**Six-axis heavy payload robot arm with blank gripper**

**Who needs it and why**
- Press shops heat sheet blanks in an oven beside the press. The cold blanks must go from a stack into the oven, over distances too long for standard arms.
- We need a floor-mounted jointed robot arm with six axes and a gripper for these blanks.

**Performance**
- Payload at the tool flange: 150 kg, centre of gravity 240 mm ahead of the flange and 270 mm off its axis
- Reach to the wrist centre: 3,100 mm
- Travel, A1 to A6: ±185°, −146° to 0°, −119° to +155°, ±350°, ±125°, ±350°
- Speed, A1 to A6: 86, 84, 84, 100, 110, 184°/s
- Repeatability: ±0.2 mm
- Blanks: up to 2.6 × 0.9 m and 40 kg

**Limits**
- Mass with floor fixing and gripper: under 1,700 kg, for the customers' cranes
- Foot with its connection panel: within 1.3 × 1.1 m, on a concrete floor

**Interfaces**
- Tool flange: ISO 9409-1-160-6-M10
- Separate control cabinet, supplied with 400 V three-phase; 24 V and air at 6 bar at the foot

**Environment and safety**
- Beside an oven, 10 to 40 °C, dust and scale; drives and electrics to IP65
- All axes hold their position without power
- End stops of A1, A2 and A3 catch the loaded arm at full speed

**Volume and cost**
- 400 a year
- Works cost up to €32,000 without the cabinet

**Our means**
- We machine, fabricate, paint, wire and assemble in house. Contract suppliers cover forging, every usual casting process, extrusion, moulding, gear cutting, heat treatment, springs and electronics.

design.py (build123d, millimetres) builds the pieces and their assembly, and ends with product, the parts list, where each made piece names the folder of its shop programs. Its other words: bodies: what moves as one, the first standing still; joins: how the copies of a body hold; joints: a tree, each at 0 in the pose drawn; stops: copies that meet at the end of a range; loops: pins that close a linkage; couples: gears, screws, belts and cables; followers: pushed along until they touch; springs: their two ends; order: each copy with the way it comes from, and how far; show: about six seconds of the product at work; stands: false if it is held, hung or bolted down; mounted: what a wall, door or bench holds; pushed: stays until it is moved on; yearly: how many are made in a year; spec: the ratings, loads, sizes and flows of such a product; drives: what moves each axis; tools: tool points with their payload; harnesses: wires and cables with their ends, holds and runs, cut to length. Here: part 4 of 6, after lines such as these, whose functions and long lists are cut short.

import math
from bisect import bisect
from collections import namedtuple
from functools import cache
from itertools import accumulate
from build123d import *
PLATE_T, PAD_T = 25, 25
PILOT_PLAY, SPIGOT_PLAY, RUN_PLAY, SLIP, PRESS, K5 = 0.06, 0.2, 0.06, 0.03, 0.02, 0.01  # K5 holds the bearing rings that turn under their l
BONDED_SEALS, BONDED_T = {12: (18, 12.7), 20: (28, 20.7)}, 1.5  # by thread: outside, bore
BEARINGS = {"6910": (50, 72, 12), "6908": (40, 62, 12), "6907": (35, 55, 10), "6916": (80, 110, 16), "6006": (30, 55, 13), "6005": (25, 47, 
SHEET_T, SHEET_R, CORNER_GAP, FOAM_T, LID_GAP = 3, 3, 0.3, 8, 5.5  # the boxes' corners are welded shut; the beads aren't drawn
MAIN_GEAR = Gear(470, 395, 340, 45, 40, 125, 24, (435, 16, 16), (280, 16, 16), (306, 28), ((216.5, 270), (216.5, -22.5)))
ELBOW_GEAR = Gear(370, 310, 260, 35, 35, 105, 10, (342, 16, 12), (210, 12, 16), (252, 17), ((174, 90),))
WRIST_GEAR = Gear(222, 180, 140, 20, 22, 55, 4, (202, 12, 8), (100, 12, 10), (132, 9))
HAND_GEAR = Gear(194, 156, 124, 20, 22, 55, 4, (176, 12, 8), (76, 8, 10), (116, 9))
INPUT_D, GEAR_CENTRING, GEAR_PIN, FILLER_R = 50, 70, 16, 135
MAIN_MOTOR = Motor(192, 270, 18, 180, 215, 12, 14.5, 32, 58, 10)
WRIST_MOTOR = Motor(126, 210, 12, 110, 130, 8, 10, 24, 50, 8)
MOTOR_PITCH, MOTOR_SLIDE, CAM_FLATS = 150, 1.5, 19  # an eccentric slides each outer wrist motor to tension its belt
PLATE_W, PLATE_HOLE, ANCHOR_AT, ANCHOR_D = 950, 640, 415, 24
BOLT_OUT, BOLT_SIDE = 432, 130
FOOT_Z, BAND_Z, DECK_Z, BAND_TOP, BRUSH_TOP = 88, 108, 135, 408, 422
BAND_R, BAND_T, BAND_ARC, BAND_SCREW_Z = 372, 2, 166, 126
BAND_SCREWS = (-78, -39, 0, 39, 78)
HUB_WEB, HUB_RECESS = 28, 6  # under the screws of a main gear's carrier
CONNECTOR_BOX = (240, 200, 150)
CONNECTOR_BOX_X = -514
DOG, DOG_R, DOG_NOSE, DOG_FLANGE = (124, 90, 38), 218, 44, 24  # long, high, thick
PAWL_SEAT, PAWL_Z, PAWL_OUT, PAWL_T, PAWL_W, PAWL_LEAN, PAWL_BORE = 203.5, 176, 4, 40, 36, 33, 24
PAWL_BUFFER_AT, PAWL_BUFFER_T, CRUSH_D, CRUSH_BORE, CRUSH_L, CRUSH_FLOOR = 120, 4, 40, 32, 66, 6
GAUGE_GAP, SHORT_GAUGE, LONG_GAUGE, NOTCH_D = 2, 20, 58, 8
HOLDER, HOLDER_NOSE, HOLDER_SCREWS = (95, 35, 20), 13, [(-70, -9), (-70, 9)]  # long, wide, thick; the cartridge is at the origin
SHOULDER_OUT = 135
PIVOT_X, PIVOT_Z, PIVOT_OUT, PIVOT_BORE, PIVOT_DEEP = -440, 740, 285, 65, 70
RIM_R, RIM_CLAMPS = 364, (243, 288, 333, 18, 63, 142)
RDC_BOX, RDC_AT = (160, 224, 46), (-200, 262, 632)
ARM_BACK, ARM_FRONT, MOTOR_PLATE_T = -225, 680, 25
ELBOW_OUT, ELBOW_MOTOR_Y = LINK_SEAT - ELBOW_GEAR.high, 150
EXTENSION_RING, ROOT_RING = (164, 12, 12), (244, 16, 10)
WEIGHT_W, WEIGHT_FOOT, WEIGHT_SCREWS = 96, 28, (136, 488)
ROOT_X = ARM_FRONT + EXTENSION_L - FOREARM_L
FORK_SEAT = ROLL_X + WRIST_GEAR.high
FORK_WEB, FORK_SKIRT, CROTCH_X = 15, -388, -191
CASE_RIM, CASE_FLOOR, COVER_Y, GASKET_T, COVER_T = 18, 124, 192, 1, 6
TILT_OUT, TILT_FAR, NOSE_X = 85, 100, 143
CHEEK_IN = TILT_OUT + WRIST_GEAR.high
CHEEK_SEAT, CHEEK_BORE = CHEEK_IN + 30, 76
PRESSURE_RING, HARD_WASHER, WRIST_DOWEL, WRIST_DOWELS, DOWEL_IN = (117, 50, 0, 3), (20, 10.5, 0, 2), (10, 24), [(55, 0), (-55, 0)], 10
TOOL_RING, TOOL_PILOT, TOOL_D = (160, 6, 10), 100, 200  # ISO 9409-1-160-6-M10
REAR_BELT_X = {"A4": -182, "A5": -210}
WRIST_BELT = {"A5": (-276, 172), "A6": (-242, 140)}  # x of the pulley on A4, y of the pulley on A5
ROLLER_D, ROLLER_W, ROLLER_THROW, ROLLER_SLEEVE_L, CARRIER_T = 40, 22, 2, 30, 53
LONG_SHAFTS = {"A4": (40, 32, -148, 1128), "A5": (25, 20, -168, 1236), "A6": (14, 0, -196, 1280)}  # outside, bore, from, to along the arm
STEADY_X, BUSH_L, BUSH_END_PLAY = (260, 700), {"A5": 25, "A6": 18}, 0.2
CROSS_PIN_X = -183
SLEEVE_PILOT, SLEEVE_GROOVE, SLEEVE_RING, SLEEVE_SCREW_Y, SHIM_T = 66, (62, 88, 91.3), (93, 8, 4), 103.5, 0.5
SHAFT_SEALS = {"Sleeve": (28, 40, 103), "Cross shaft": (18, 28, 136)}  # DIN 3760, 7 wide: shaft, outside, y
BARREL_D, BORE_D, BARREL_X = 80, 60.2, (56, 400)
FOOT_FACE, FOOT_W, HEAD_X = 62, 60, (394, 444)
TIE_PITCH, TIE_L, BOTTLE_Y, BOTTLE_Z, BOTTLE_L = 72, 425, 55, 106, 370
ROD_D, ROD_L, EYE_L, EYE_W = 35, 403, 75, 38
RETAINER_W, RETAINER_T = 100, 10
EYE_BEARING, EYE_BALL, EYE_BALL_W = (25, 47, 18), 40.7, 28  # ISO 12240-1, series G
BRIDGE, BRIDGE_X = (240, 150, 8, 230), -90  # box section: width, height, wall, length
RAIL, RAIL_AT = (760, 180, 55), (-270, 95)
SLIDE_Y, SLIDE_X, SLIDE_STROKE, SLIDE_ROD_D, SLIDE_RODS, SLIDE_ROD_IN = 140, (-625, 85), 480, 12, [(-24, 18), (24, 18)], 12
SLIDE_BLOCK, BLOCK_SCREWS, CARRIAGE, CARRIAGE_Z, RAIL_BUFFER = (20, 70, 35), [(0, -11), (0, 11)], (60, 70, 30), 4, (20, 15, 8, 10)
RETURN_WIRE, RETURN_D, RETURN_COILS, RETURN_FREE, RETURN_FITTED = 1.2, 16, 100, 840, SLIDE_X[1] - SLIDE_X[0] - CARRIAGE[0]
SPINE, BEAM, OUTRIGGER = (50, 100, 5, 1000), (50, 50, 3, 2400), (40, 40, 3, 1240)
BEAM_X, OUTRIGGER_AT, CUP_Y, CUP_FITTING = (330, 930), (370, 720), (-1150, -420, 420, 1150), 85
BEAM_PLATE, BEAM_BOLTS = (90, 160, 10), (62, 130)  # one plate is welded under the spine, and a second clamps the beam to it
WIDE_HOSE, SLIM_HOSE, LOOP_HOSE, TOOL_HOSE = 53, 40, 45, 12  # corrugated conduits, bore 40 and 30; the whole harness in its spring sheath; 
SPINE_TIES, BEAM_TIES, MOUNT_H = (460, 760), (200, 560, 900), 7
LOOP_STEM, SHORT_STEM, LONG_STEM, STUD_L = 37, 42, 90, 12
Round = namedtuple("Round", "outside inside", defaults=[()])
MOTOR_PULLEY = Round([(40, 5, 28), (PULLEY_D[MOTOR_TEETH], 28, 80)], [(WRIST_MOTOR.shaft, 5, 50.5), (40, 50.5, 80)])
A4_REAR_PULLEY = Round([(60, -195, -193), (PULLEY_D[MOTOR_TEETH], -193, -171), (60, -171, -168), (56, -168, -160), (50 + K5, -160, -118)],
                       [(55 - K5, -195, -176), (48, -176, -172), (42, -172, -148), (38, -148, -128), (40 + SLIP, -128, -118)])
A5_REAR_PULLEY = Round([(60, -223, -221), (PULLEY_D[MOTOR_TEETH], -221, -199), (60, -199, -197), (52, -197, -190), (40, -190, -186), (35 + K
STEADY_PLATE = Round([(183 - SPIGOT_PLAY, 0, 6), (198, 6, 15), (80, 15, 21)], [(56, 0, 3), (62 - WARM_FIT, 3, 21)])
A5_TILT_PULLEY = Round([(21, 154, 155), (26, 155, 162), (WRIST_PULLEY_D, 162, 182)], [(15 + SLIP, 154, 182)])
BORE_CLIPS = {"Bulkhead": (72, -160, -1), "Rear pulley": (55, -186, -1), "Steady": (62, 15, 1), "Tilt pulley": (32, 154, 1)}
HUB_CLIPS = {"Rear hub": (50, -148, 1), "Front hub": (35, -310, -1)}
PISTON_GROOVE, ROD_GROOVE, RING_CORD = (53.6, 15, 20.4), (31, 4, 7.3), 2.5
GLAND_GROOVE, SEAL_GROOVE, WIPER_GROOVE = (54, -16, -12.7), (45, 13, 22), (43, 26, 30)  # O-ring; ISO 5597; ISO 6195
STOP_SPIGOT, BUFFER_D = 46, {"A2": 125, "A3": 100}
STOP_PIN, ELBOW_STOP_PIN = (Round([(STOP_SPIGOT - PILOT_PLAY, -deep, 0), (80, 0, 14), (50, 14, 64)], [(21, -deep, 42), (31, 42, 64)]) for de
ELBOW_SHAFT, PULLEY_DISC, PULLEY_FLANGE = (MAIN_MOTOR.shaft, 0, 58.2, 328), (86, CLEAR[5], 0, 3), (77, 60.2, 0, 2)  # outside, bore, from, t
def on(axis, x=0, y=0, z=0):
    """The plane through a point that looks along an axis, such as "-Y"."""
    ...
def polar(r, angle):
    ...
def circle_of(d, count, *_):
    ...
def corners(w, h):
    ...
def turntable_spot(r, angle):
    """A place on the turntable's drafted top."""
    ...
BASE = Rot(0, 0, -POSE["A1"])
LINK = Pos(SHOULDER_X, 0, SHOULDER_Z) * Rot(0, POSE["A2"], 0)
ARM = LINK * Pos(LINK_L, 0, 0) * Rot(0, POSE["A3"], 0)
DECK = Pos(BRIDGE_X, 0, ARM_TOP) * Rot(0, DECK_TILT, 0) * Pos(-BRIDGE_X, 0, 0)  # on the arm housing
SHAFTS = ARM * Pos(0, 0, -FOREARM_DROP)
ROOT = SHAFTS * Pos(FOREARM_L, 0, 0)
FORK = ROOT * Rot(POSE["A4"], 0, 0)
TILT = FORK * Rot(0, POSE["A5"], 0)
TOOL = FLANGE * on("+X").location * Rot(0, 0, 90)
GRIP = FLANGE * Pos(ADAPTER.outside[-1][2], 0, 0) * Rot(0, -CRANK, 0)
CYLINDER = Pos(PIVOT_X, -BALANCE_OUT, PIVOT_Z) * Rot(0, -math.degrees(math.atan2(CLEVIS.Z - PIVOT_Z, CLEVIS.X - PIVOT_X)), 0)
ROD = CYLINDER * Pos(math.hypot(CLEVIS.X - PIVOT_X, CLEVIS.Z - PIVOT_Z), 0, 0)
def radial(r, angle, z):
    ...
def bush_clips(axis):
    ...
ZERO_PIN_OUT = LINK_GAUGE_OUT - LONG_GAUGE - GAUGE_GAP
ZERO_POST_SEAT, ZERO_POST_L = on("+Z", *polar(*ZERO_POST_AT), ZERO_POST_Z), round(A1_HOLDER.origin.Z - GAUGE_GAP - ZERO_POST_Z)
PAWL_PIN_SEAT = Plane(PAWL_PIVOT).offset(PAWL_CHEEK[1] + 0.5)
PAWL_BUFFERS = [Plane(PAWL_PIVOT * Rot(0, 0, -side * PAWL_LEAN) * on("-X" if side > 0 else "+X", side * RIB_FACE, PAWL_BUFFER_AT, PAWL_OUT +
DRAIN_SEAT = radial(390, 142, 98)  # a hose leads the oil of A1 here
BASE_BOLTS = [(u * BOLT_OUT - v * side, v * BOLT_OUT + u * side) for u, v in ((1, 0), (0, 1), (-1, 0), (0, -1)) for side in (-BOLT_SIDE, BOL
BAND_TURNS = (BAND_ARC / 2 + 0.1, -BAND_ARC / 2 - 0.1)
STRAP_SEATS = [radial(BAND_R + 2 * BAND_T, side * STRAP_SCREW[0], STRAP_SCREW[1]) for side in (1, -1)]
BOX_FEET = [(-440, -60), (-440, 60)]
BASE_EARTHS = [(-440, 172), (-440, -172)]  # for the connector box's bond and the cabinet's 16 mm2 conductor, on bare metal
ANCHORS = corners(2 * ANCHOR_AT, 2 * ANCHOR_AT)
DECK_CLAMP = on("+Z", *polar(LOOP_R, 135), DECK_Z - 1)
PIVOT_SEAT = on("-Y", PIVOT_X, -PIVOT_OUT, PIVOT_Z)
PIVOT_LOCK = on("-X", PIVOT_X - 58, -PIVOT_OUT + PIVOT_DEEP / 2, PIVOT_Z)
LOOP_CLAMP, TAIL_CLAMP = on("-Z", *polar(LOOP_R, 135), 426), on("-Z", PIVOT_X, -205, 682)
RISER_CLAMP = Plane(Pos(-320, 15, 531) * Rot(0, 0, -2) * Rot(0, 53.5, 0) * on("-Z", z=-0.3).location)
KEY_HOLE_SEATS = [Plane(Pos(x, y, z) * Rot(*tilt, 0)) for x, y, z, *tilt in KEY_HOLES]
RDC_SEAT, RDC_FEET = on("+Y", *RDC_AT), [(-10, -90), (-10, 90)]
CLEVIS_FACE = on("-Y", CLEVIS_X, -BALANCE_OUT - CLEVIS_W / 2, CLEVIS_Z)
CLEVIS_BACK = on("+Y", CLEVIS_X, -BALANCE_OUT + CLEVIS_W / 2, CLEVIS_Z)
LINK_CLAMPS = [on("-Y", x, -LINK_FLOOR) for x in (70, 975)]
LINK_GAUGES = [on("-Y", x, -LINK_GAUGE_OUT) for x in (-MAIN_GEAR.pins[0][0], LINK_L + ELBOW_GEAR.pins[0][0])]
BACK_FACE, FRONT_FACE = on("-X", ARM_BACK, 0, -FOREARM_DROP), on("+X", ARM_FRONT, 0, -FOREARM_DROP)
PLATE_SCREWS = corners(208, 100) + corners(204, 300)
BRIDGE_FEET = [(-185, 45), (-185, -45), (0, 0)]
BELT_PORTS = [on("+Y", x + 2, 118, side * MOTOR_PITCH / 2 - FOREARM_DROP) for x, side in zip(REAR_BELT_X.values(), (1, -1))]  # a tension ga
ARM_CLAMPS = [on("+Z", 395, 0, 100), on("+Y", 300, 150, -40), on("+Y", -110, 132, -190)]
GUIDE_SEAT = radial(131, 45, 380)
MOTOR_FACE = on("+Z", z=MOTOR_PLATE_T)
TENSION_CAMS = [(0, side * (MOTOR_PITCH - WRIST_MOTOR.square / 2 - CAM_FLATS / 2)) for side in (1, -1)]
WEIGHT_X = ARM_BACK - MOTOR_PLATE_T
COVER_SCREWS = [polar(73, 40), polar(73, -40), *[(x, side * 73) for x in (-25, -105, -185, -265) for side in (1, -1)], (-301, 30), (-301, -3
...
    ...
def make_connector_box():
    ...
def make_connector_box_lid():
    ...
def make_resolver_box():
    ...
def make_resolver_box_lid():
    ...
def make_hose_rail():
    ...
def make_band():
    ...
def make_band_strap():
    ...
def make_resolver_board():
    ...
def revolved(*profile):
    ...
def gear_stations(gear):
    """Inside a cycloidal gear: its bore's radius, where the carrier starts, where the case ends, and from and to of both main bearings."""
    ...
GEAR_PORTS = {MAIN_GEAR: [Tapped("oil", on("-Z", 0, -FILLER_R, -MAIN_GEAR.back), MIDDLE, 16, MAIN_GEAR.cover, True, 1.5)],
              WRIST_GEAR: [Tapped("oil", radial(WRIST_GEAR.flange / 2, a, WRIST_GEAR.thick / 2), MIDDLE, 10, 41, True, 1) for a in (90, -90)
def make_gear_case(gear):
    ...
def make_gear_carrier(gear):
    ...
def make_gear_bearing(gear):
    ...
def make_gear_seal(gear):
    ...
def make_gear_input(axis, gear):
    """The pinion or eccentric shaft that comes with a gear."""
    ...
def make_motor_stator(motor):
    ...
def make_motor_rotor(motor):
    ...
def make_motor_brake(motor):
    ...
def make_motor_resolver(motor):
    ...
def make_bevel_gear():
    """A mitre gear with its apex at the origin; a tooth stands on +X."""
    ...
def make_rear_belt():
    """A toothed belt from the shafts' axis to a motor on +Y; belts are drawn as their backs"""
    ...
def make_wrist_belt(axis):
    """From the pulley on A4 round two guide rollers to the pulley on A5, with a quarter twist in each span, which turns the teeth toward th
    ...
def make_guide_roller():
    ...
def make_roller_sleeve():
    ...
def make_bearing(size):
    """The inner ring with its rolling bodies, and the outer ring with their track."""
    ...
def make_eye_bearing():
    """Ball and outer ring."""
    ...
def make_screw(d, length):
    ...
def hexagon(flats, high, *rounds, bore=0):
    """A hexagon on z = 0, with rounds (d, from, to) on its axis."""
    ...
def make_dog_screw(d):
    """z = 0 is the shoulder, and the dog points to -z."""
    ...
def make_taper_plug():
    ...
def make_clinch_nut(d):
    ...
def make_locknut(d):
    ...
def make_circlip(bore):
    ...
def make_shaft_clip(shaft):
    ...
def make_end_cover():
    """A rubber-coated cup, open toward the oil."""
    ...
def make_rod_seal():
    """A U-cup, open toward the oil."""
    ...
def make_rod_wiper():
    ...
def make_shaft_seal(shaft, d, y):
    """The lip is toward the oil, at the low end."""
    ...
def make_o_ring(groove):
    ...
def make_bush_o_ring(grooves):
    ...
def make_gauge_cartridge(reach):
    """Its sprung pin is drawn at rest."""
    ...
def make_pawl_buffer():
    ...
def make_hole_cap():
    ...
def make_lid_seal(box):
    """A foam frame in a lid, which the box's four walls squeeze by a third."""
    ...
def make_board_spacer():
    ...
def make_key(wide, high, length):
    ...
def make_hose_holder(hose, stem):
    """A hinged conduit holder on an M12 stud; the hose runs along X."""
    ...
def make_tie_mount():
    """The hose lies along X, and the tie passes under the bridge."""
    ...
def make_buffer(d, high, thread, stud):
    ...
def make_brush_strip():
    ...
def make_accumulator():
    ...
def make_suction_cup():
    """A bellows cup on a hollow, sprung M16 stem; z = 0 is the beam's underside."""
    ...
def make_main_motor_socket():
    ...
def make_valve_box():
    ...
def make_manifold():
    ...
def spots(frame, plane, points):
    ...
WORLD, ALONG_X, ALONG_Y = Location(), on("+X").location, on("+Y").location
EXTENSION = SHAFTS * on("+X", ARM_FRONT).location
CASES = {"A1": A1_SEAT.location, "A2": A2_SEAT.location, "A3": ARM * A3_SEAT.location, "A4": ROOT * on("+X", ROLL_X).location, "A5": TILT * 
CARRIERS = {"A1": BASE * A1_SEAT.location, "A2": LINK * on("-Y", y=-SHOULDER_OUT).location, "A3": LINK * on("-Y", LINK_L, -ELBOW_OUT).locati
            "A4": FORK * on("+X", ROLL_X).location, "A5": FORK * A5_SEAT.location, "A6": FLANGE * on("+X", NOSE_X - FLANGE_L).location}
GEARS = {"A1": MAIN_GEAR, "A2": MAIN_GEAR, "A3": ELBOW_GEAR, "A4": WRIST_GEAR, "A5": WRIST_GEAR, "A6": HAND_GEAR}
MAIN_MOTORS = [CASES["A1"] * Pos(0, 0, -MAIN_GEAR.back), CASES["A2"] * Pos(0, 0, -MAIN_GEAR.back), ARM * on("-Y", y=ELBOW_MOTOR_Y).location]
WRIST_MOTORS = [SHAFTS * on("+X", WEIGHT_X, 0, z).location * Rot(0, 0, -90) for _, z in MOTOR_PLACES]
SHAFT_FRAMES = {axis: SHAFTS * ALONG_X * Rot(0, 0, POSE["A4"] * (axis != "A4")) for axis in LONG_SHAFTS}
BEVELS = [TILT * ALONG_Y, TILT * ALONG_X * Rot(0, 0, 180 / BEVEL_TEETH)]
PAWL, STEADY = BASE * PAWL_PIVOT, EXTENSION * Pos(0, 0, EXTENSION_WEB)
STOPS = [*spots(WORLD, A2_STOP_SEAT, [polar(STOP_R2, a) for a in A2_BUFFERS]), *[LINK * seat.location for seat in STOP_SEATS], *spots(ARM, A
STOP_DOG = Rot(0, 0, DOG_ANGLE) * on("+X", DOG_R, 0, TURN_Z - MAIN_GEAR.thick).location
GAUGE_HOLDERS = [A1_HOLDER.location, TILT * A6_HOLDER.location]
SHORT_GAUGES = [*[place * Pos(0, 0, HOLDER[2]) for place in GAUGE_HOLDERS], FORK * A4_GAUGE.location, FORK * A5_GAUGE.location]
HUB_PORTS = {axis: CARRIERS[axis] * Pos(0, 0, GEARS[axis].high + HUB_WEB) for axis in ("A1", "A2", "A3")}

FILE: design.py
CASE_PORTS = {axis: [CASES[axis] * cut.plane.location for cut in GEAR_PORTS.get(gear, ())] for axis, gear in GEARS.items()}
PLUGS = [*CASE_PORTS["A1"], HUB_PORTS["A2"], HUB_PORTS["A3"], TILT * TILT_PLUG.location, *CASE_PORTS["A2"],
         *[ARM * seat.location for seat in BELT_PORTS], *[FORK * seat.location for seat in (*ROLLER_PORTS, A4_OIL_PORT)]]
DRAIN_VALVE, DRAIN_TAIL, DRAIN_NOSE = BASE * DRAIN_SEAT.location, 44, 24
HEAD_FACE = CYLINDER * on("+X", HEAD_X[1]).location
HEAD_PORTS = [CYLINDER * ALONG_X * port.offset(BONDED_T).location for port in (GAUGE_PORT, BURST_PORT, FILL_PORT)]
BOTTLE_PORTS = spots(CYLINDER, on("-X", HEAD_X[0] - BONDED_T), [(y, -z) for y, z in BOTTLES])
CONNECTORS, RESOLVERS, TOP = BASE * Pos(CONNECTOR_BOX_X, 0, FOOT_Z), RDC_SEAT.location, ARM * DECK
ROLLERS = [FORK * on(side + "Z", *ROLLER_AT[axis], int(side + "1") * CARRIER_T / 2).location for axis in WRIST_BELT for side in "+-"]
ROD_START = ROD * on("+X", -EYE_L - ROD_L).location
FRAME_TOP = -SPINE[1] / 2 - BEAM_PLATE[2]
FRAME_BOTTOM = FRAME_TOP - BEAM[1]
BEAMS = [GRIP * Pos(x, 0, FRAME_TOP - BEAM[1] / 2) * Rot(0, 0, 90) for x in BEAM_X]
CUPS = [GRIP * Pos(x, y, FRAME_BOTTOM) for x in BEAM_X for y in CUP_Y]
SPINE_BOLTS = [(x + u, v) for x in BEAM_X for u, v in corners(*BEAM_BOLTS)]
OUTRIGGER_BOLTS = [(x, side * OUTRIGGER_AT[1]) for x in BEAM_X for side in (1, -1)]
MANIFOLD = GRIP * Pos(MANIFOLD_X, 0, SPINE[1] / 2)
SLIDE = TOP * Pos(0, SLIDE_Y, BRIDGE[1] + SHEET_T)
SLIDE_BLOCKS, HOSE_CARRIAGE = [SLIDE * Pos(x, 0) * Rot(0, 0, turn) for x, turn in zip(BLOCK_X, (0, 180))], SLIDE * Pos(SLIDE_X[0] + CARRIAGE[0] / 2, 0)
HOSE_GUIDES, TOOL_HOLDER = [SLIDE_BLOCKS[1] * Pos(0, 0, SLIDE_BLOCK[2]), EXTENSION * GUIDE_SEAT.location], GRIP * SPINE_CLAMP.location
WIDE_HOLDERS = [ARM * seat.location * Rot(0, 0, turn) for seat, turn in zip(ARM_CLAMPS, (80, 127, 0))]
TALL_HOLDERS = [TAIL_CLAMP.location * Rot(0, 0, 76), *[LINK * seat.location for seat in LINK_CLAMPS]]
SLIM_HOLDERS = [*[turntable_spot(RIM_R, a).location * Rot(0, 0, a + (112 if a == RIM_CLAMPS[0] else 90)) for a in RIM_CLAMPS], HOSE_CARRIAGE * Pos(0, 0, CARRIAGE_Z + CARRIAGE[2])]
LOOP_HOLDERS = [LOOP_CLAMP.location * Rot(0, 0, -50), RISER_CLAMP.location * Rot(0, 0, 140), BASE * DECK_CLAMP.location * Rot(0, 0, 45)]
TIE_MOUNTS = {**{(1, side, f"spine {x}"): GRIP * Pos(x, side * SPINE[0] / 2, 20) * Rot(-90 * side, 0, 0) for side in (-1, 1) for x in SPINE_TIES},
              **{(beam, side, f"beam {y}"): BEAMS[beam] * Pos(side * y, 0, BEAM[1] / 2) for beam in (0, 1) for side in (-1, 1) for y in BEAM_TIES}}
BEARING_PLACES = {"6910": [SHAFTS * on("+X", BORE_CLIPS["Bulkhead"][1]).location], "6907": [SHAFTS * on("+X", -186).location, FORK * on("+X", FORK_SEAT + 5).location], "6908": [STEADY * Pos(0, 0, STEADY_PLATE.inside[-1][1])],
                  "5008": [CYLINDER * on("+Y", y=-BEARINGS["5008"][2] / 2).location], "6916": [FORK * on("+Y", y=108).location],
                  "6005": [TILT * on("+Y", y=56).location], "6006": [TILT * on("+Y", y=111).location], "6004": [FORK * on("+X", CROTCH_X - 10).location], "6002": [TILT * on("+Y", y=145).location]}


def case_screws(axis):
    return spots(CASES[axis], on("+Z", z=GEARS[axis].thick), circle_of(*GEARS[axis].ring))


def carrier_screws(axis, web):
    return spots(CARRIERS[axis], on("+Z", z=GEARS[axis].high + web), circle_of(*GEARS[axis].out))


def main_bearings(*axes):
    return [CASES[axis] * Pos(0, 0, start) for axis in axes for start, _ in gear_stations(GEARS[axis])[3]]


def motor_screws(places, motor):
    return [spot for place in places for spot in spots(place, on("-Z", z=-motor.plate), circle_of(motor.circle, 4))]


def lid_place(box):
    return Pos(0, 0, box[2] + SHEET_T + LID_GAP) * Rot(180, 0, 0)


def behind(places):
    """The same places on the other face of a sheet."""
    return [place * on("-Z", z=-SHEET_T).location for place in places]


def clip_place(frame, _, face, side):
    return frame * on("+Z" if side > 0 else "-Z", z=face).location


def dog_screws(*names):
    return [SHAFT_FRAMES[name[:2]] * seat.location for name in names for seat in lock_seats(name)]


LID_SCREWS = [frame * seat.location for frame, box in ((CONNECTORS, CONNECTOR_BOX), (RESOLVERS, RDC_BOX)) for seat in lid_screws(box)]
PANEL = {name: CONNECTORS * SOCKET_WALL.location * Pos(u, v) for name, (u, v, _) in ROUND_SOCKETS.items()}
GLAND_PLACES = spots(RESOLVERS, GLAND_WALL, [(y, 0) for y in RDC_PLUGS])
BOX_LUG = CONNECTORS * BOX_EARTH.offset(TOOTHED_WASHERS[6][3]).location
BASE_LUGS = spots(BASE, on("+Z", z=FOOT_Z + TOOTHED_WASHERS[8][3]), BASE_EARTHS)
SHORT_DRIVE_SCREWS = dog_screws("A4 rear", "A5 rear")
DRIVE_SCREWS = dog_screws("A6") + [frame * seat.location for frame in BEVELS for seat in lock_seats("bevel")]


def each(places, piece):
    return [place * piece for place in places]


if __name__ == "__main__":
    inner, outer = ({size: make_bearing(size)[k] for size in BEARINGS} for k in (0, 1))
    eye_ball, eye_race = make_eye_bearing()
    assembly = Compound(children=[
        BASE * make_floor_plate(),  # Floor plate-1
        *each(spots(BASE, on("+Z", z=PLATE_T + 6), ANCHORS), hexagon(36, 21.5, (ANCHOR_D, -PLATE_T - 6, 30), (60, -6, 0))),  # Anchor
        *each([BASE * Rot(0, 0, a) * Pos(BOLT_OUT, 0, PLATE_T) for a in (0, 90, 180, 270)], make_base_pad()),  # Base pad
        BASE * make_base(),  # Base-1
        *each(spots(BASE, on("+Z", z=FOOT_Z), BASE_BOLTS), sawn_round(44, 25, 0, 4)),  # Base washer
        *each(spots(BASE, on("+Z", z=FOOT_Z + 4), BASE_BOLTS), hexagon(36, 15, (24, -90, 0))),  # Base bolt
        *each([BASE * Rot(0, 0, turn) for turn in BAND_TURNS], make_band()),  # Band
        *each([BASE * Rot(0, 0, turn) for turn in BAND_TURNS], make_brush_strip()),  # Brush strip

        *each([BASE * radial(BAND_R + BAND_T, turn + a, BAND_SCREW_Z).location for turn in BAND_TURNS for a in BAND_SCREWS], make_screw(6, 12)),  # Band screw
        BASE * make_band_strap(),  # Band strap-1
        *each([BASE * seat.location for seat in STRAP_SEATS], make_screw(6, 10)),  # Strap screw
        *each([BASE * seat.location * on("-Z", z=-2 * BAND_T).location for seat in STRAP_SEATS], make_clinch_nut(6)),  # Strap nut
        BASE * ZERO_POST_SEAT.location * make_zero_post(),  # Zero post-1
        BASE * ZERO_POST_SEAT.offset(26).location * sawn_round(20, 0, -55, 0),  # Post stud-1
        HUB_PORTS["A1"] * hexagon(22, 8, (16, -12, DRAIN_NOSE), bore=7),  # Drain fitting-1
        DRAIN_VALVE * hexagon(17, 8, (12, -32, 0), (10, -DRAIN_TAIL, -32), (16, 8, 22)),  # Drain valve-1
        CONNECTORS * make_connector_box(),  # Connector box-1
        CONNECTORS * lid_place(CONNECTOR_BOX) * make_connector_box_lid(),  # Connector box lid-1
        *each(spots(BASE, on("+Z", z=FOOT_Z + SHEET_T), BOX_FEET) + spots(RESOLVERS, on("+Z", z=SHEET_T), RDC_FEET), make_screw(8, 16)),  # Box screw
        CONNECTORS * lid_place(CONNECTOR_BOX) * Pos(0, 0, SHEET_T) * make_lid_seal(CONNECTOR_BOX),  # Connector lid seal-1
        *each([place * Pos(0, 0, SHEET_T) for place in LID_SCREWS], make_screw(5, 10)),  # Lid screw
        *each(behind(LID_SCREWS), make_clinch_nut(5)),  # Lid nut
        *each(behind([CONNECTORS * HARNESS_WAY.location]), hexagon(68, 8, (HARNESS_GLAND, -10, 0), (66, 8, 30), bore=LOOP_HOSE)),  # Harness gland
        CONNECTORS * HARNESS_WAY.location * make_locknut(HARNESS_GLAND),  # Harness locknut-1
        *each(spots(CONNECTORS, SOCKET_WALL, POWER_SOCKETS.values()), make_main_motor_socket()),  # Main motor socket
        *each(spots(CONNECTORS, SOCKET_WALL.offset(5), SOCKET_SCREWS), make_screw(4, 12)),  # Socket screw
        *each(behind(spots(CONNECTORS, SOCKET_WALL, SOCKET_SCREWS)), make_clinch_nut(4)),  # Socket nut
        *each([PANEL[axis] for axis in ("A4", "A5", "A6")], hexagon(25, 5, (20, -10, 0), (23, 5, 28))),  # Wrist motor socket
        PANEL["data"] * hexagon(25, 5, (20, -10, 0), (23, 5, 24)),  # Data socket-1
        PANEL["tool"] * hexagon(19, 4, (16, -10, 0), (12, 4, 18)),  # Tool socket-1
        PANEL["air"] * hexagon(19, 5, (16, -10, 22), bore=8),  # Air inlet-1
        *each(behind([PANEL[name] for name in ("A4", "A5", "A6", "data")]), make_locknut(20)),  # Large locknut
        *each(behind([PANEL["tool"], PANEL["air"]]), make_locknut(16)),  # Small locknut
        CONNECTORS * BOX_EARTH.location * sawn_round(*TOOTHED_WASHERS[6]),  # Earth washer-1
        BOX_LUG * Pos(0, 0, LUG_T) * make_screw(6, 10),  # Earth screw-1
        *each(behind([CONNECTORS * BOX_EARTH.location]), make_clinch_nut(6)),  # Earth nut
        *each(spots(BASE, on("+Z", z=FOOT_Z), BASE_EARTHS), sawn_round(*TOOTHED_WASHERS[8])),  # Base earth washer
        *each([BASE_LUGS[0] * Pos(0, 0, LUG_T), BASE_LUGS[1]], make_screw(8, 16)),  # Base earth screw
        BASE * PAWL_PIN_SEAT.location * make_pawl_pin(),  # Pawl pin-1
        PAWL * Pos(0, 0, PAWL_OUT) * Rot(0, 0, -PAWL_LEAN) * make_stop_pawl(),  # Stop pawl-1
        *each([PAWL * Pos(0, 0, z) for z in (PAWL_OUT - 2.2, PAWL_OUT + PAWL_T + 0.2)], sawn_round(35, 25, 0, 2)),  # Pawl washer
        *each([BASE * seat.location for seat in PAWL_BUFFERS], make_crush_cup()),  # Crush cup
        *each([BASE * seat.offset(CRUSH_FLOOR).location for seat in PAWL_BUFFERS], make_screw(16, 25)),  # Crush cup screw
        *each([BASE * seat.offset(CRUSH_L).location for seat in PAWL_BUFFERS], make_pawl_buffer()),  # Pawl buffer
        STOP_DOG * make_stop_dog(),  # Stop dog-1
        *each([place * Pos(0, 0, DOG_FLANGE) for place in case_screws("A1")[-2:]], make_screw(16, 90)),  # Stop dog screw
        CASES["A1"] * Pos(*polar(*MAIN_GEAR.pins[1]), MAIN_GEAR.thick) * turned(Round([(GEAR_PIN + K5, -30, 30)])),  # Dog dowel-1

        *each([CASES["A1"], CASES["A2"]], make_gear_case(MAIN_GEAR)),  # Main gear case
        *each([CARRIERS["A1"], CARRIERS["A2"]], make_gear_carrier(MAIN_GEAR)),  # Main gear carrier
        *each([CASES["A1"], CASES["A2"]], make_gear_input("A1", MAIN_GEAR)),  # Main gear input
        *each(main_bearings("A1", "A2"), make_gear_bearing(MAIN_GEAR)),  # Main gear bearing
        *each([CASES["A1"], CASES["A2"]], make_gear_seal(MAIN_GEAR)),  # Main gear seal
        *each(case_screws("A1")[:-2], make_screw(16, 65)),  # A1 case screw
        *each(carrier_screws("A1", HUB_WEB), make_screw(16, 55)),  # A1 carrier screw
        *each(case_screws("A2"), make_screw(16, 65)),  # A2 case screw
        *each(carrier_screws("A2", HUB_WEB), make_screw(16, 55)),  # A2 carrier screw
        *each(MAIN_MOTORS, make_motor_stator(MAIN_MOTOR)),  # Main motor stator
        *each(MAIN_MOTORS, make_motor_rotor(MAIN_MOTOR)),  # Main motor rotor
        *each(MAIN_MOTORS, make_motor_brake(MAIN_MOTOR)),  # Main motor brake
        *each(MAIN_MOTORS, make_motor_resolver(MAIN_MOTOR)),  # Main motor resolver
        *each(motor_screws(MAIN_MOTORS, MAIN_MOTOR), make_screw(12, 35)),  # Main motor screw
        WORLD * make_column(),  # Column-1
        *each([seat.location for seat in KEY_HOLE_SEATS], make_hole_cap()),  # Hole cap
        RESOLVERS * make_resolver_box(),  # Resolver box-1
        RESOLVERS * lid_place(RDC_BOX) * make_resolver_box_lid(),  # Resolver box lid-1
        *each(spots(RESOLVERS, on("+Z", z=SHEET_T), STANDOFFS), make_board_spacer()),  # Board spacer
        RESOLVERS * Pos(BOARD_AT, 0, SHEET_T + STANDOFF_L) * make_resolver_board(),  # Resolver board-1
        *each(spots(RESOLVERS, on("+Z", z=SHEET_T + STANDOFF_L + BOARD_T), STANDOFFS), make_screw(3, 6)),  # Board screw
        *each(GLAND_PLACES, hexagon(15, 16, (12, -7, 20), bore=7)),  # Gland
        *each(behind(GLAND_PLACES), make_locknut(12)),  # Gland locknut
        RESOLVERS * lid_place(RDC_BOX) * Pos(0, 0, SHEET_T) * make_lid_seal(RDC_BOX),  # Resolver lid seal-1

        LINK * make_link_arm(),  # Link arm-1
        *each(STOPS[:4], make_stop_pin()),  # Stop pin
        *each(STOPS[4:], make_elbow_stop_pin()),  # Elbow stop pin
        *each([place * Pos(0, 0, STOP_PIN.inside[0][2]) for place in STOPS[:4]], make_screw(20, 80)),  # Stop pin screw
        *each([place * Pos(0, 0, STOP_PIN.inside[0][2]) for place in STOPS[4:]], make_screw(20, 100)),  # A3 post screw
        *each(STOPS[:3], sawn_round(BUFFER_D["A2"], *STOP_PIN.outside[-1])),  # A2 buffer
        *each(STOPS[3:], sawn_round(BUFFER_D["A3"], *STOP_PIN.outside[-1])),  # A3 buffer
        *each([CASES[axis] * Pos(*polar(*GEARS[axis].pins[0]), ZERO_PIN_OUT - out) for axis, out in (("A2", SHOULDER_OUT), ("A3", ELBOW_OUT))], make_zero_pin()),  # Zero pin
        *each([LINK * seat.location for seat in LINK_GAUGES], make_gauge_cartridge(LONG_GAUGE)),  # Long gauge cartridge

        PIVOT_SEAT.location * make_pivot_pin(),  # Pivot pin-1
        PIVOT_LOCK.offset(PIVOT_LOCK.origin.X - PIVOT_X + PIVOT_BORE / 2 + PRESS).location * make_dog_screw(12),  # Pivot lock screw-1
        CYLINDER * FOOT_GROOVE.plane.location * sawn_round(48, 13, 0, 6),  # Pivot washer-1
        CYLINDER * FOOT_GROOVE.plane.offset(6).location * make_screw(12, 25),  # Pivot screw-1
        CYLINDER * make_cylinder_foot(),  # Cylinder foot-1
        *each(BEARING_PLACES["5008"], inner["5008"]),  # Bearing 5008 inner
        *each(BEARING_PLACES["5008"], outer["5008"]),  # Bearing 5008 outer
        CYLINDER * FOOT_GROOVE.plane.location * make_circlip(BEARINGS["5008"][1]),  # Foot circlip-1
        CYLINDER * GREASE_SEAT.location * hexagon(9, 3, (8, -5.5, 0), (4.5, 3, 6), (6.5, 6, 9.5), bore=2),  # Grease nipple-1
        CYLINDER * ALONG_X * make_cylinder_barrel(),  # Cylinder barrel-1
        CYLINDER * ALONG_X * make_cylinder_head(),  # Cylinder head-1
        CYLINDER * on("+X", BARREL_X[1] + 1.15).location * Torus(35, 1.5),  # Head O-ring-1
        HEAD_FACE * make_rod_gland(),  # Rod gland-1
        HEAD_FACE * make_o_ring(GLAND_GROOVE),  # Gland O-ring-1
        HEAD_FACE * make_rod_seal(),  # Rod seal-1
        HEAD_FACE * make_rod_wiper(),  # Rod wiper-1
        HEAD_FACE * make_gland_retainer(),  # Gland retainer-1
        *each(spots(CYLINDER, on("+X", FOOT_FACE - 16 + TIE_L), TIE_RODS), sawn_round(12, 0, -TIE_L, 0)),  # Tie rod
        *each(spots(HEAD_FACE, on("+Z", z=RETAINER_T), TIE_RODS), hexagon(18, 10.8, bore=12)),  # Tie nut
        *each(BOTTLE_PORTS, make_accumulator()),  # Accumulator
        *each(BOTTLE_PORTS, sawn_round(*BONDED_SEALS[20], -BONDED_T, 0)),  # Large bonded seal
        HEAD_PORTS[0] * hexagon(17, 18, (12, -12, 0), (52, 18, 42)),  # Pressure gauge-1
        HEAD_PORTS[1] * hexagon(19, 10, (12, -12, 0)),  # Burst disc-1
        HEAD_PORTS[2] * hexagon(19, 14, (12, -12, 0), (18, 14, 30)),  # Filling valve-1
        *each(HEAD_PORTS, sawn_round(*BONDED_SEALS[12], -BONDED_T, 0)),  # Small bonded seal
        ROD_START * make_piston_rod(),  # Piston rod-1
        ROD_START * make_o_ring(ROD_GROOVE),  # Rod O-ring-1
        ROD_START * Pos(0, 0, -36) * make_piston(),  # Piston-1
        ROD_START * Pos(0, 0, -36) * sawn_round(BORE_D + 1, PISTON_GROOVE[0], PISTON_GROOVE[1] + 0.3, PISTON_GROOVE[2] - 0.3),  # Piston seal-1
        ROD_START * on("-Z", z=-15).location * make_screw(20, 45),  # Piston screw-1
        ROD_START * Pos(0, 0, ROD_L + 27) * sawn_round(20, 0, -55, 0),  # Rod stud-1
        ROD * ALONG_Y * make_rod_eye(),  # Rod eye-1
        ROD * ALONG_Y * eye_ball,  # Eye bearing inner-1
        ROD * ALONG_Y * eye_race,  # Eye bearing outer-1
        ROD * ALONG_Y * EYE_GROOVE.plane.location * make_circlip(EYE_BEARING[1]),  # Eye circlip-1
        LINK * CLEVIS_FACE.location * make_clevis_pin(),  # Clevis pin-1
        LINK * CLEVIS_BACK.location * sawn_round(36, 9, 0, 4),  # End washer-1
        LINK * CLEVIS_BACK.offset(4).location * make_screw(8, 20),  # End screw-1

        CASES["A3"] * make_gear_case(ELBOW_GEAR),  # Elbow gear case-1
        CARRIERS["A3"] * make_gear_carrier(ELBOW_GEAR),  # Elbow gear carrier-1
        CASES["A3"] * make_gear_input("A3", ELBOW_GEAR),  # Elbow gear input-1
        *each(main_bearings("A3"), make_gear_bearing(ELBOW_GEAR)),  # Elbow gear bearing
        CASES["A3"] * make_gear_seal(ELBOW_GEAR),  # Elbow gear seal-1
        *each(case_screws("A3"), make_screw(12, 55)),  # A3 case screw
        *each(carrier_screws("A3", HUB_WEB), make_screw(16, 55)),  # A3 carrier screw
        MAIN_MOTORS[2] * make_elbow_shaft(),  # Elbow shaft-1
        MAIN_MOTORS[2] * make_elbow_coupling(),  # Elbow coupling-1
        *each([MAIN_MOTORS[2] * cut.plane.location for cut in ELBOW_SHAFT_CUTS], make_key(10, 8, 40)),  # Elbow key
        MAIN_MOTORS[2] * on("-X", -MAIN_MOTOR.shaft / 2 - 10, 0, ELBOW_KEYS[0]).location * sawn_round(6, 0, -10, 0),  # Coupling screw-1
        ARM * make_arm_housing(),  # Arm housing-1
        EXTENSION * make_arm_extension(),  # Arm extension-1
        STEADY * make_steady_plate(),  # Steady plate-1
        *each(spots(STEADY, STEADY_CUTS[0].plane, circle_of(*EXTENSION_RING)), make_screw(12, 65)),  # Extension screw
        ARM * BACK_FACE.location * make_motor_plate(),  # Motor plate-1
        *each(spots(ARM, BACK_FACE.offset(MOTOR_PLATE_T), PLATE_SCREWS), make_screw(8, 40)),  # Motor plate screw
        *each(spots(ARM * BACK_FACE.location, MOTOR_FACE, TENSION_CAMS), hexagon(CAM_FLATS, 6, (8, -12, 0)) - Pos(0, 0, 2) * hexagon(5, 4)),  # Tension cam
        SHAFTS * make_counterweight(),  # Counterweight-1
        *each(spots(SHAFTS, on("-X", WEIGHT_X - WEIGHT_FOOT), corners(*WEIGHT_SCREWS)), make_screw(12, 80)),  # Weight screw
        *each(WRIST_MOTORS, make_motor_stator(WRIST_MOTOR)),  # Wrist motor stator
        *each([*WRIST_MOTORS[:2], SHAFT_FRAMES["A6"] * Pos(0, 0, WEIGHT_X)], make_motor_rotor(WRIST_MOTOR)),  # Wrist motor rotor
        *each(WRIST_MOTORS, make_motor_brake(WRIST_MOTOR)),  # Wrist motor brake
        *each(WRIST_MOTORS, make_motor_resolver(WRIST_MOTOR)),  # Wrist motor resolver
        *each(motor_screws(WRIST_MOTORS, WRIST_MOTOR), make_screw(8, 35)),  # Wrist motor screw
        *each(WRIST_MOTORS[:2], make_motor_pulley()),  # Motor pulley
        *each([place * Pos(0, 0, MOTOR_PULLEY.inside[0][2]) for place in WRIST_MOTORS[:2]], sawn_round(36, 9, 0, 4)),  # End washer
        *each([place * Pos(0, 0, MOTOR_PULLEY.inside[0][2] + 4) for place in WRIST_MOTORS[:2]], make_screw(8, 20)),  # End screw
        *each([SHAFTS * on("+X", x).location * Rot(0, 0, turn) for x, turn in zip(REAR_BELT_X.values(), (0, 180))], make_rear_belt()),  # Rear belt
        SHAFT_FRAMES["A4"] * make_a4_rear_pulley(),  # A4 rear pulley-1
        SHAFT_FRAMES["A5"] * make_a5_rear_pulley(),  # A5 rear pulley-1
        *each([SHAFTS * on(side + "X", x).location for pulley in (A4_REAR_PULLEY, A5_REAR_PULLEY) for side, x in zip("-+", toothed(pulley)[1:])], make_pulley_flange()),  # Pulley flange
        SHAFT_FRAMES["A6"] * make_a6_coupling(),  # A6 coupling-1
        SHAFT_FRAMES["A6"] * on("+X", -10, 0, CROSS_PIN_X).location * sawn_round(5, 0, 0, 20),  # Cross pin-1
        SHAFT_FRAMES["A4"] * make_a4_shaft(),  # A4 shaft-1
        SHAFT_FRAMES["A5"] * make_a5_shaft(),  # A5 shaft-1
        SHAFT_FRAMES["A6"] * make_a6_shaft(),  # A6 shaft-1
        *each([SHAFTS * on("+X", x).location for x in STEADY_X], make_a5_steady_bush()),  # A5 steady bush
        *each([SHAFTS * on("+X", x + (start + end) / 2).location for x in STEADY_X for _, start, end in A5_BUSH_GROOVES], make_bush_o_ring(A5_BUSH_GROOVES)),  # A5 bush O-ring
        *each([clip_place(SHAFT_FRAMES["A5"], *clip) for clip in bush_clips("A5")], make_shaft_clip(LONG_SHAFTS["A5"][0])),  # A5 snap ring
        *each([SHAFTS * on("+X", x).location for x in STEADY_X], make_a6_steady_bush()),  # A6 steady bush
        *each([SHAFTS * on("+X", x + (start + end) / 2).location for x in STEADY_X for _, start, end in A6_BUSH_GROOVES], make_bush_o_ring(A6_BUSH_GROOVES)),  # A6 bush O-ring
        *each([clip_place(SHAFT_FRAMES["A6"], *clip) for clip in bush_clips("A6")], make_shaft_clip(LONG_SHAFTS["A6"][0])),  # A6 snap ring
        clip_place(SHAFTS * ALONG_X, *BORE_CLIPS["Bulkhead"]) * make_circlip(BORE_CLIPS["Bulkhead"][0]),  # Bulkhead circlip-1
        clip_place(SHAFT_FRAMES["A4"], *BORE_CLIPS["Rear pulley"]) * make_circlip(BORE_CLIPS["Rear pulley"][0]),  # Rear pulley circlip-1
        clip_place(SHAFT_FRAMES["A4"], *HUB_CLIPS["Rear hub"]) * make_shaft_clip(HUB_CLIPS["Rear hub"][0]),  # Rear hub circlip-1
        clip_place(STEADY, *BORE_CLIPS["Steady"]) * make_circlip(BORE_CLIPS["Steady"][0]),  # Steady circlip-1
        *each(DRIVE_SCREWS, make_dog_screw(6)),  # Drive screw
        *each(SHORT_DRIVE_SCREWS, make_dog_screw(5)),  # Short drive screw
        *each(BEARING_PLACES["6910"], inner["6910"]),  # Bearing 6910 inner
        *each(BEARING_PLACES["6910"], outer["6910"]),  # Bearing 6910 outer
        *each(BEARING_PLACES["6907"], inner["6907"]),  # Bearing 6907 inner
        *each(BEARING_PLACES["6907"], outer["6907"]),  # Bearing 6907 outer
        *each(BEARING_PLACES["6908"], inner["6908"]),  # Bearing 6908 inner
        *each(BEARING_PLACES["6908"], outer["6908"]),  # Bearing 6908 outer

        ROOT * on("+X", ROOT_X).location * make_wrist_root(),  # Wrist root-1
        *each(spots(ROOT, on("+X", ROOT_X + 20), circle_of(*ROOT_RING)), make_screw(10, 35)),  # Root screw
        *each([CASES["A4"], CASES["A5"]], make_gear_case(WRIST_GEAR)),  # Wrist gear case
        *each([CARRIERS["A4"], CARRIERS["A5"]], make_gear_carrier(WRIST_GEAR)),  # Wrist gear carrier
        *each(main_bearings("A4", "A5"), make_gear_bearing(WRIST_GEAR)),  # Wrist gear bearing
        *each([CASES["A4"], CASES["A5"]], make_gear_seal(WRIST_GEAR)),  # Wrist gear seal
        CASES["A4"] * make_gear_input("A4", WRIST_GEAR),  # A4 gear input-1
        CARRIERS["A5"] * make_gear_input("A5", WRIST_GEAR),  # A5 gear input-1
        *each(case_screws("A4"), make_screw(8, 35)),  # A4 case screw
        FORK * on("+X", FORK_SEAT + FORK_WEB).location * make_pressure_ring(),  # Pressure ring-1
        *each(carrier_screws("A4", FORK_WEB + PRESSURE_RING[3]), make_screw(10, 35)),  # A4 carrier screw
        *each(case_screws("A5"), make_screw(8, 35)),  # A5 case screw
        *each(carrier_screws("A5", CHEEK_SEAT - CHEEK_IN), sawn_round(*HARD_WASHER)),  # A5 carrier washer
        *each(carrier_screws("A5", CHEEK_SEAT - CHEEK_IN + HARD_WASHER[3]), make_screw(10, 45)),  # A5 carrier screw
        *each([spot for axis in ("A4", "A5") for spot in spots(CARRIERS[axis], on("+Z", z=WRIST_GEAR.high - DOWEL_IN), WRIST_DOWELS)], make_wrist_dowel()),  # Wrist dowel
        FORK * make_wrist_fork(),  # Wrist fork-1
        FORK * ALONG_X * make_a5_front_pulley(),  # A5 front pulley-1
        clip_place(FORK * ALONG_X, *HUB_CLIPS["Front hub"]) * make_shaft_clip(HUB_CLIPS["Front hub"][0]),  # Front hub circlip-1
        FORK * ALONG_X * make_a6_front_pulley(),  # A6 front pulley-1
        FORK * on("+X", CROTCH_X).location * make_bearing_cap(),  # Bearing cap-1
        *each(spots(FORK, on("+X", CROTCH_X + 8), CAP_SCREWS), make_screw(5, 16)),  # Cap screw
        *each(BEARING_PLACES["6004"], inner["6004"]),  # Bearing 6004 inner
        *each(BEARING_PLACES["6004"], outer["6004"]),  # Bearing 6004 outer
        FORK * make_roller_carrier(),  # Roller carrier-1
        *each(spots(FORK, on("+Y", y=CARRIER_TOP), CARRIER_SCREWS), make_screw(8, 50)),  # Roller carrier screw
        *each(ROLLERS, make_guide_roller()),  # Guide roller
        *each(ROLLERS, make_roller_sleeve()),  # Roller sleeve
        *each([place * Pos(ROLLER_THROW, 0, ROLLER_SLEEVE_L) for place in ROLLERS], revolved((0, -45), (4, -45), (4, 0), (7, 0), (7, 1), (3.5, 4.4), (0, 4.4))),  # Roller screw
        FORK * make_wrist_belt("A5"),  # A5 wrist belt-1
        FORK * make_wrist_belt("A6"),  # A6 wrist belt-1
        FORK * on("+Y", y=COVER_Y).location * make_cover_gasket(),  # Cover gasket-1
        FORK * on("+Y", y=COVER_Y + 0.85 * GASKET_T).location * make_belt_cover(),  # Belt cover-1
        *each(spots(FORK, on("+Y", y=COVER_Y + 0.85 * GASKET_T + COVER_T), COVER_SCREWS), make_screw(6, 16)),  # Cover screw
        FORK * on("-Y", y=-CHEEK_SEAT).location * make_centring_cap(),  # Centring cap-1
        *each([FORK * seat.location for seat in A5_BUFFERS], make_buffer(30, 15, 8, 10)),  # Wrist buffer
        TILT * make_tilt_housing(),  # Tilt housing-1
        TILT * ALONG_Y * make_bearing_sleeve(),  # Bearing sleeve-1
        TILT * on("+Y", y=TILT_FAR).location * make_sleeve_shim(),  # Sleeve shim-1
        *each(spots(TILT, on("+Y", y=SLEEVE_SCREW_Y), circle_of(*SLEEVE_RING)), make_screw(4, 12)),  # Sleeve screw
        TILT * ALONG_Y * make_o_ring(SLEEVE_GROOVE),  # Sleeve O-ring-1
        TILT * ALONG_Y * make_shaft_seal(*SHAFT_SEALS["Sleeve"]),  # Sleeve seal-1
        TILT * ALONG_Y * make_shaft_seal(*SHAFT_SEALS["Cross shaft"]),  # Cross shaft seal-1
        *each(BEARING_PLACES["6916"], inner["6916"]),  # Bearing 6916 inner
        *each(BEARING_PLACES["6916"], outer["6916"]),  # Bearing 6916 outer
        *each(BEARING_PLACES["6005"], inner["6005"]),  # Bearing 6005 inner
        *each(BEARING_PLACES["6005"], outer["6005"]),  # Bearing 6005 outer
        *each(BEARING_PLACES["6006"], inner["6006"]),  # Bearing 6006 inner
        *each(BEARING_PLACES["6006"], outer["6006"]),  # Bearing 6006 outer
        *each(BEARING_PLACES["6002"], inner["6002"]),  # Bearing 6002 inner
        *each(BEARING_PLACES["6002"], outer["6002"]),  # Bearing 6002 outer
        FORK * ALONG_Y * make_cross_shaft(),  # Cross shaft-1
        FORK * ALONG_Y * CROSS_SHAFT_CUTS[0].plane.location * make_key(5, 5, 20),  # Cross key-1

        clip_place(TILT * ALONG_Y, *BORE_CLIPS["Tilt pulley"]) * make_circlip(BORE_CLIPS["Tilt pulley"][0]),  # Tilt pulley circlip-1
        FORK * ALONG_Y * make_a5_tilt_pulley(),  # A5 tilt pulley-1
        FORK * on("+Y", y=toothed(A5_TILT_PULLEY)[2]).location * make_pulley_disc(),  # Pulley disc-1
        FORK * on("+Y", y=toothed(A5_TILT_PULLEY)[2] + PULLEY_DISC[3]).location * make_screw(5, 12),  # Disc screw-1
        TILT * ALONG_Y * make_a6_tilt_pulley(),  # A6 tilt pulley-1
        *each(BEVELS, make_bevel_gear()),  # Bevel gear
        CASES["A6"] * make_gear_case(HAND_GEAR),  # Hand gear case-1
        CARRIERS["A6"] * make_gear_carrier(HAND_GEAR),  # Hand gear carrier-1
        BEVELS[1] * Pos(0, 0, NOSE_X) * make_gear_input("A6", HAND_GEAR),  # Hand gear input-1
        *each(main_bearings("A6"), make_gear_bearing(HAND_GEAR)),  # Hand gear bearing
        CASES["A6"] * make_gear_seal(HAND_GEAR),  # Hand gear seal-1
        CARRIERS["A6"] * Pos(0, 0, HAND_GEAR.high) * make_end_cover(),  # End cover-1
        *each(case_screws("A6"), make_screw(8, 35)),  # A6 case screw
        *each(carrier_screws("A6", 13), make_screw(10, 30)),  # A6 carrier screw
        TOOL * make_tool_flange(),  # Tool flange-1
        *each(GAUGE_HOLDERS, make_gauge_holder()),  # Gauge holder
        *each([spot for place in GAUGE_HOLDERS for spot in spots(place, on("+Z", z=HOLDER[2]), HOLDER_SCREWS)], make_screw(6, 30)),  # Gauge holder screw
        *each(SHORT_GAUGES, make_gauge_cartridge(SHORT_GAUGE)),  # Gauge cartridge
        *each(PLUGS, hexagon(17, 7, (16, -12, 0), (22, 0, 2))),  # Screw plug
        *each(CASE_PORTS["A4"] + CASE_PORTS["A5"], make_taper_plug()),  # Taper plug

        TOP * make_bridge(),  # Bridge-1
        *each(spots(TOP, on("+Z", z=BRIDGE[2]), BRIDGE_FEET), make_screw(10, 20)),  # Bridge screw
        TOP * Pos(*RAIL_AT, BRIDGE[1]) * make_hose_rail(),  # Hose rail-1
        *each(spots(TOP, BRIDGE_TOP.offset(SHEET_T), RAIL_SCREWS), make_screw(6, 12)),  # Rail screw
        TOP * BRIDGE_TOP.location * make_valve_box(),  # Valve box-1
        *each(spots(TOP, BRIDGE_TOP.offset(8), VALVE_SCREWS), make_screw(6, 16)),  # Valve box screw
        *each(WIDE_HOLDERS, make_hose_holder(WIDE_HOSE, SHORT_STEM)),  # Wide holder
        *each(TALL_HOLDERS, make_hose_holder(WIDE_HOSE, LONG_STEM)),  # Tall holder
        *each(SLIM_HOLDERS, make_hose_holder(SLIM_HOSE, SHORT_STEM)),  # Slim holder
        *each(LOOP_HOLDERS, make_hose_holder(LOOP_HOSE, LOOP_STEM)),  # Loop holder
        *each(SLIDE_BLOCKS, make_slide_block()),  # Slide block
        *each([spot for place in SLIDE_BLOCKS for spot in spots(place, on("-Z", z=-SHEET_T), BLOCK_SCREWS)], make_screw(6, 12)),  # Slide block screw
        *each(spots(SLIDE, on("+X"), SLIDE_RODS), make_slide_rod()),  # Slide rod
        HOSE_CARRIAGE * make_hose_carriage(),  # Hose carriage-1
        *each(spots(SLIDE, on("+X", SLIDE_X[1] - RETURN_FITTED), SLIDE_RODS), make_return_spring()),  # Return spring
        SLIDE * Pos(RAIL_BUFFER_X, 0) * make_buffer(*RAIL_BUFFER),  # Rail buffer-1
        SLIDE * Pos(RAIL_BUFFER_X, 0, -SHEET_T - 6.8) * hexagon(13, 6.8, bore=8),  # Rail buffer nut-1
        *each(HOSE_GUIDES, make_hose_holder(WIDE_HOSE, SHORT_STEM)),  # Hose guide

        TOOL * make_gripper_adapter(),  # Gripper adapter-1
        TOOL * Pos(*TOOL_DOWEL[0], -11) * sawn_round(10, 0, 0, 24),  # Tool dowel-1
        *each(spots(TOOL, on("+Z", z=20), circle_of(*TOOL_RING)), make_screw(10, 35)),  # Tool screw
        GRIP * make_gripper_spine(),  # Gripper spine-1
        *each(BEAMS, make_gripper_beam()),  # Gripper beam
        *each([GRIP * Pos(x, 0, z) for z in (FRAME_TOP, FRAME_BOTTOM - BEAM_PLATE[2]) for x in BEAM_X], make_beam_plate()),  # Beam plate
        *each(spots(GRIP, on("+Z", z=FRAME_TOP + BEAM_PLATE[2]), SPINE_BOLTS), make_screw(8, 80)),  # Beam bolt
        *each([GRIP * Pos(OUTRIGGER_AT[0], side * OUTRIGGER_AT[1], FRAME_TOP + OUTRIGGER[1] / 2) for side in (1, -1)], make_gripper_outrigger()),  # Gripper outrigger
        *each(spots(GRIP, on("+Z", z=FRAME_TOP + OUTRIGGER[2]), OUTRIGGER_BOLTS), make_screw(8, 20)),  # Frame bolt
        *each([spot for z, bolts in ((FRAME_BOTTOM - BEAM_PLATE[2], SPINE_BOLTS), (FRAME_TOP - BEAM[2], OUTRIGGER_BOLTS)) for spot in spots(GRIP, on("+Z", z=z - 6.8), bolts)], hexagon(13, 6.8, bore=8)),  # Frame nut
        *each(CUPS, make_suction_cup()),  # Suction cup
        *each([place * Pos(0, 0, BEAM[1]) for place in CUPS], hexagon(24, 14.8, bore=16)),  # Cup nut
        *each(TIE_MOUNTS.values(), make_tie_mount()),  # Tie mount
        TOOL_HOLDER * make_hose_holder(TOOL_HOSE, LONG_STEM),  # Tool holder-1
        MANIFOLD * make_manifold(),  # Manifold-1
        *each(spots(MANIFOLD, on("+Z", z=40), MANIFOLD_SCREWS), make_screw(5, 45)),  # Manifold screw
    ])


# ================================================================ the product
ORANGE, BLACK, STEEL = "#d9582b paint", "black paint", "blackened steel"
IRON, CAST_ALLOY, ALLOY, SECTION, C45, TEMPERED, SHAFTING, SHEET = "ductile iron", "aluminium A356", "aluminium 6061-T6", "aluminium 6063-T6", "steel C45", "alloy steel 42CrMo4", "hardened shaft steel", "steel DC01"
MADE = {"Floor plate": ("mild steel S235", "grey paint"), "Base pad": ("mild steel S235", "grey paint"), "Base": (IRON, ORANGE), "Band": (SHEET, BLACK), "Connector box": (SHEET, BLACK),
        "Connector box lid": (SHEET, BLACK), "Column": (IRON, ORANGE), "Resolver box": (SHEET, "grey paint"), "Resolver box lid": (SHEET, "grey paint"), "Resolver board": ("FR4", "green plastic"),
        "Link arm": (IRON, ORANGE), "Stop pin": (TEMPERED, STEEL), "Pivot pin": (TEMPERED, STEEL), "Cylinder foot": (IRON, BLACK), "Cylinder barrel": ("structural steel S355", BLACK),
        "Cylinder head": (C45, BLACK), "Piston rod": (TEMPERED, "chrome"), "Piston": ("cast iron", "steel"), "Rod eye": (C45, STEEL), "Clevis pin": (TEMPERED, STEEL),
        "Elbow shaft": (SHAFTING, "steel"), "Elbow coupling": (C45, STEEL), "Arm housing": (CAST_ALLOY, ORANGE), "Arm extension": (CAST_ALLOY, ORANGE), "Motor plate": (ALLOY, ORANGE),
        "Counterweight": ("cast steel", "#2c302e paint"), "Motor pulley": (C45, STEEL), "A4 rear pulley": (C45, STEEL), "A5 rear pulley": (C45, STEEL), "A6 coupling": (C45, STEEL),
        "A4 shaft": (SHAFTING, "steel"), "A5 shaft": (SHAFTING, "steel"), "A6 shaft": (SHAFTING, "steel"), "Wrist root": (ALLOY, ORANGE), "Wrist fork": (CAST_ALLOY, ORANGE),
        "A5 front pulley": (C45, STEEL), "A6 front pulley": (C45, STEEL), "Bearing cap": (ALLOY, ORANGE), "Roller carrier": (ALLOY, "aluminium"), "Cover gasket": ("rubber NBR", "black rubber"),
        "Belt cover": ("aluminium 5052-H32", ORANGE), "Centring cap": (ALLOY, ORANGE), "Tilt housing": (IRON, ORANGE), "Bearing sleeve": (C45, STEEL), "Cross shaft": (SHAFTING, "steel"),
        "A5 tilt pulley": (C45, STEEL), "Pulley disc": (SHEET, "zinc steel"), "A6 tilt pulley": (TEMPERED, "steel"), "Tool flange": (TEMPERED, STEEL), "Bridge": (SECTION, "dark grey paint"),
        "Hose rail": ("aluminium 5052-H32", "aluminium"), "Gripper adapter": (ALLOY, "aluminium"), "Gripper spine": (ALLOY, "aluminium"), "Gripper beam": (SECTION, "aluminium"),
        "Gripper outrigger": (SECTION, "aluminium"), "Rod gland": ("phosphor bronze", "bronze"), "Gland retainer": ("structural steel S355", BLACK), "Stop dog": (TEMPERED, STEEL), "Pawl pin": (TEMPERED, STEEL),
        "Stop pawl": ("structural steel S355", STEEL), "Steady plate": (ALLOY, "aluminium"), "Zero post": (C45, ORANGE), "Zero pin": (SHAFTING, "steel"),
        "Pulley flange": (SHEET, "zinc steel"), "Gauge holder": (C45, STEEL), "Sleeve shim": (SHEET, "steel"), "Beam plate": (ALLOY, "aluminium"), "Band strap": (SHEET, BLACK),
        "Elbow stop pin": (TEMPERED, STEEL), "Crush cup": ("mild steel S235", STEEL), "Pressure ring": (C45, STEEL), "Slide block": (ALLOY, "aluminium"), "Slide rod": (SHAFTING, "steel"),
        "Hose carriage": ("acetal (POM)", "grey plastic"), "Return spring": ("spring steel", "steel"), "A5 steady bush": ("sintered bronze", "bronze"), "A6 steady bush": ("sintered bronze", "bronze")}
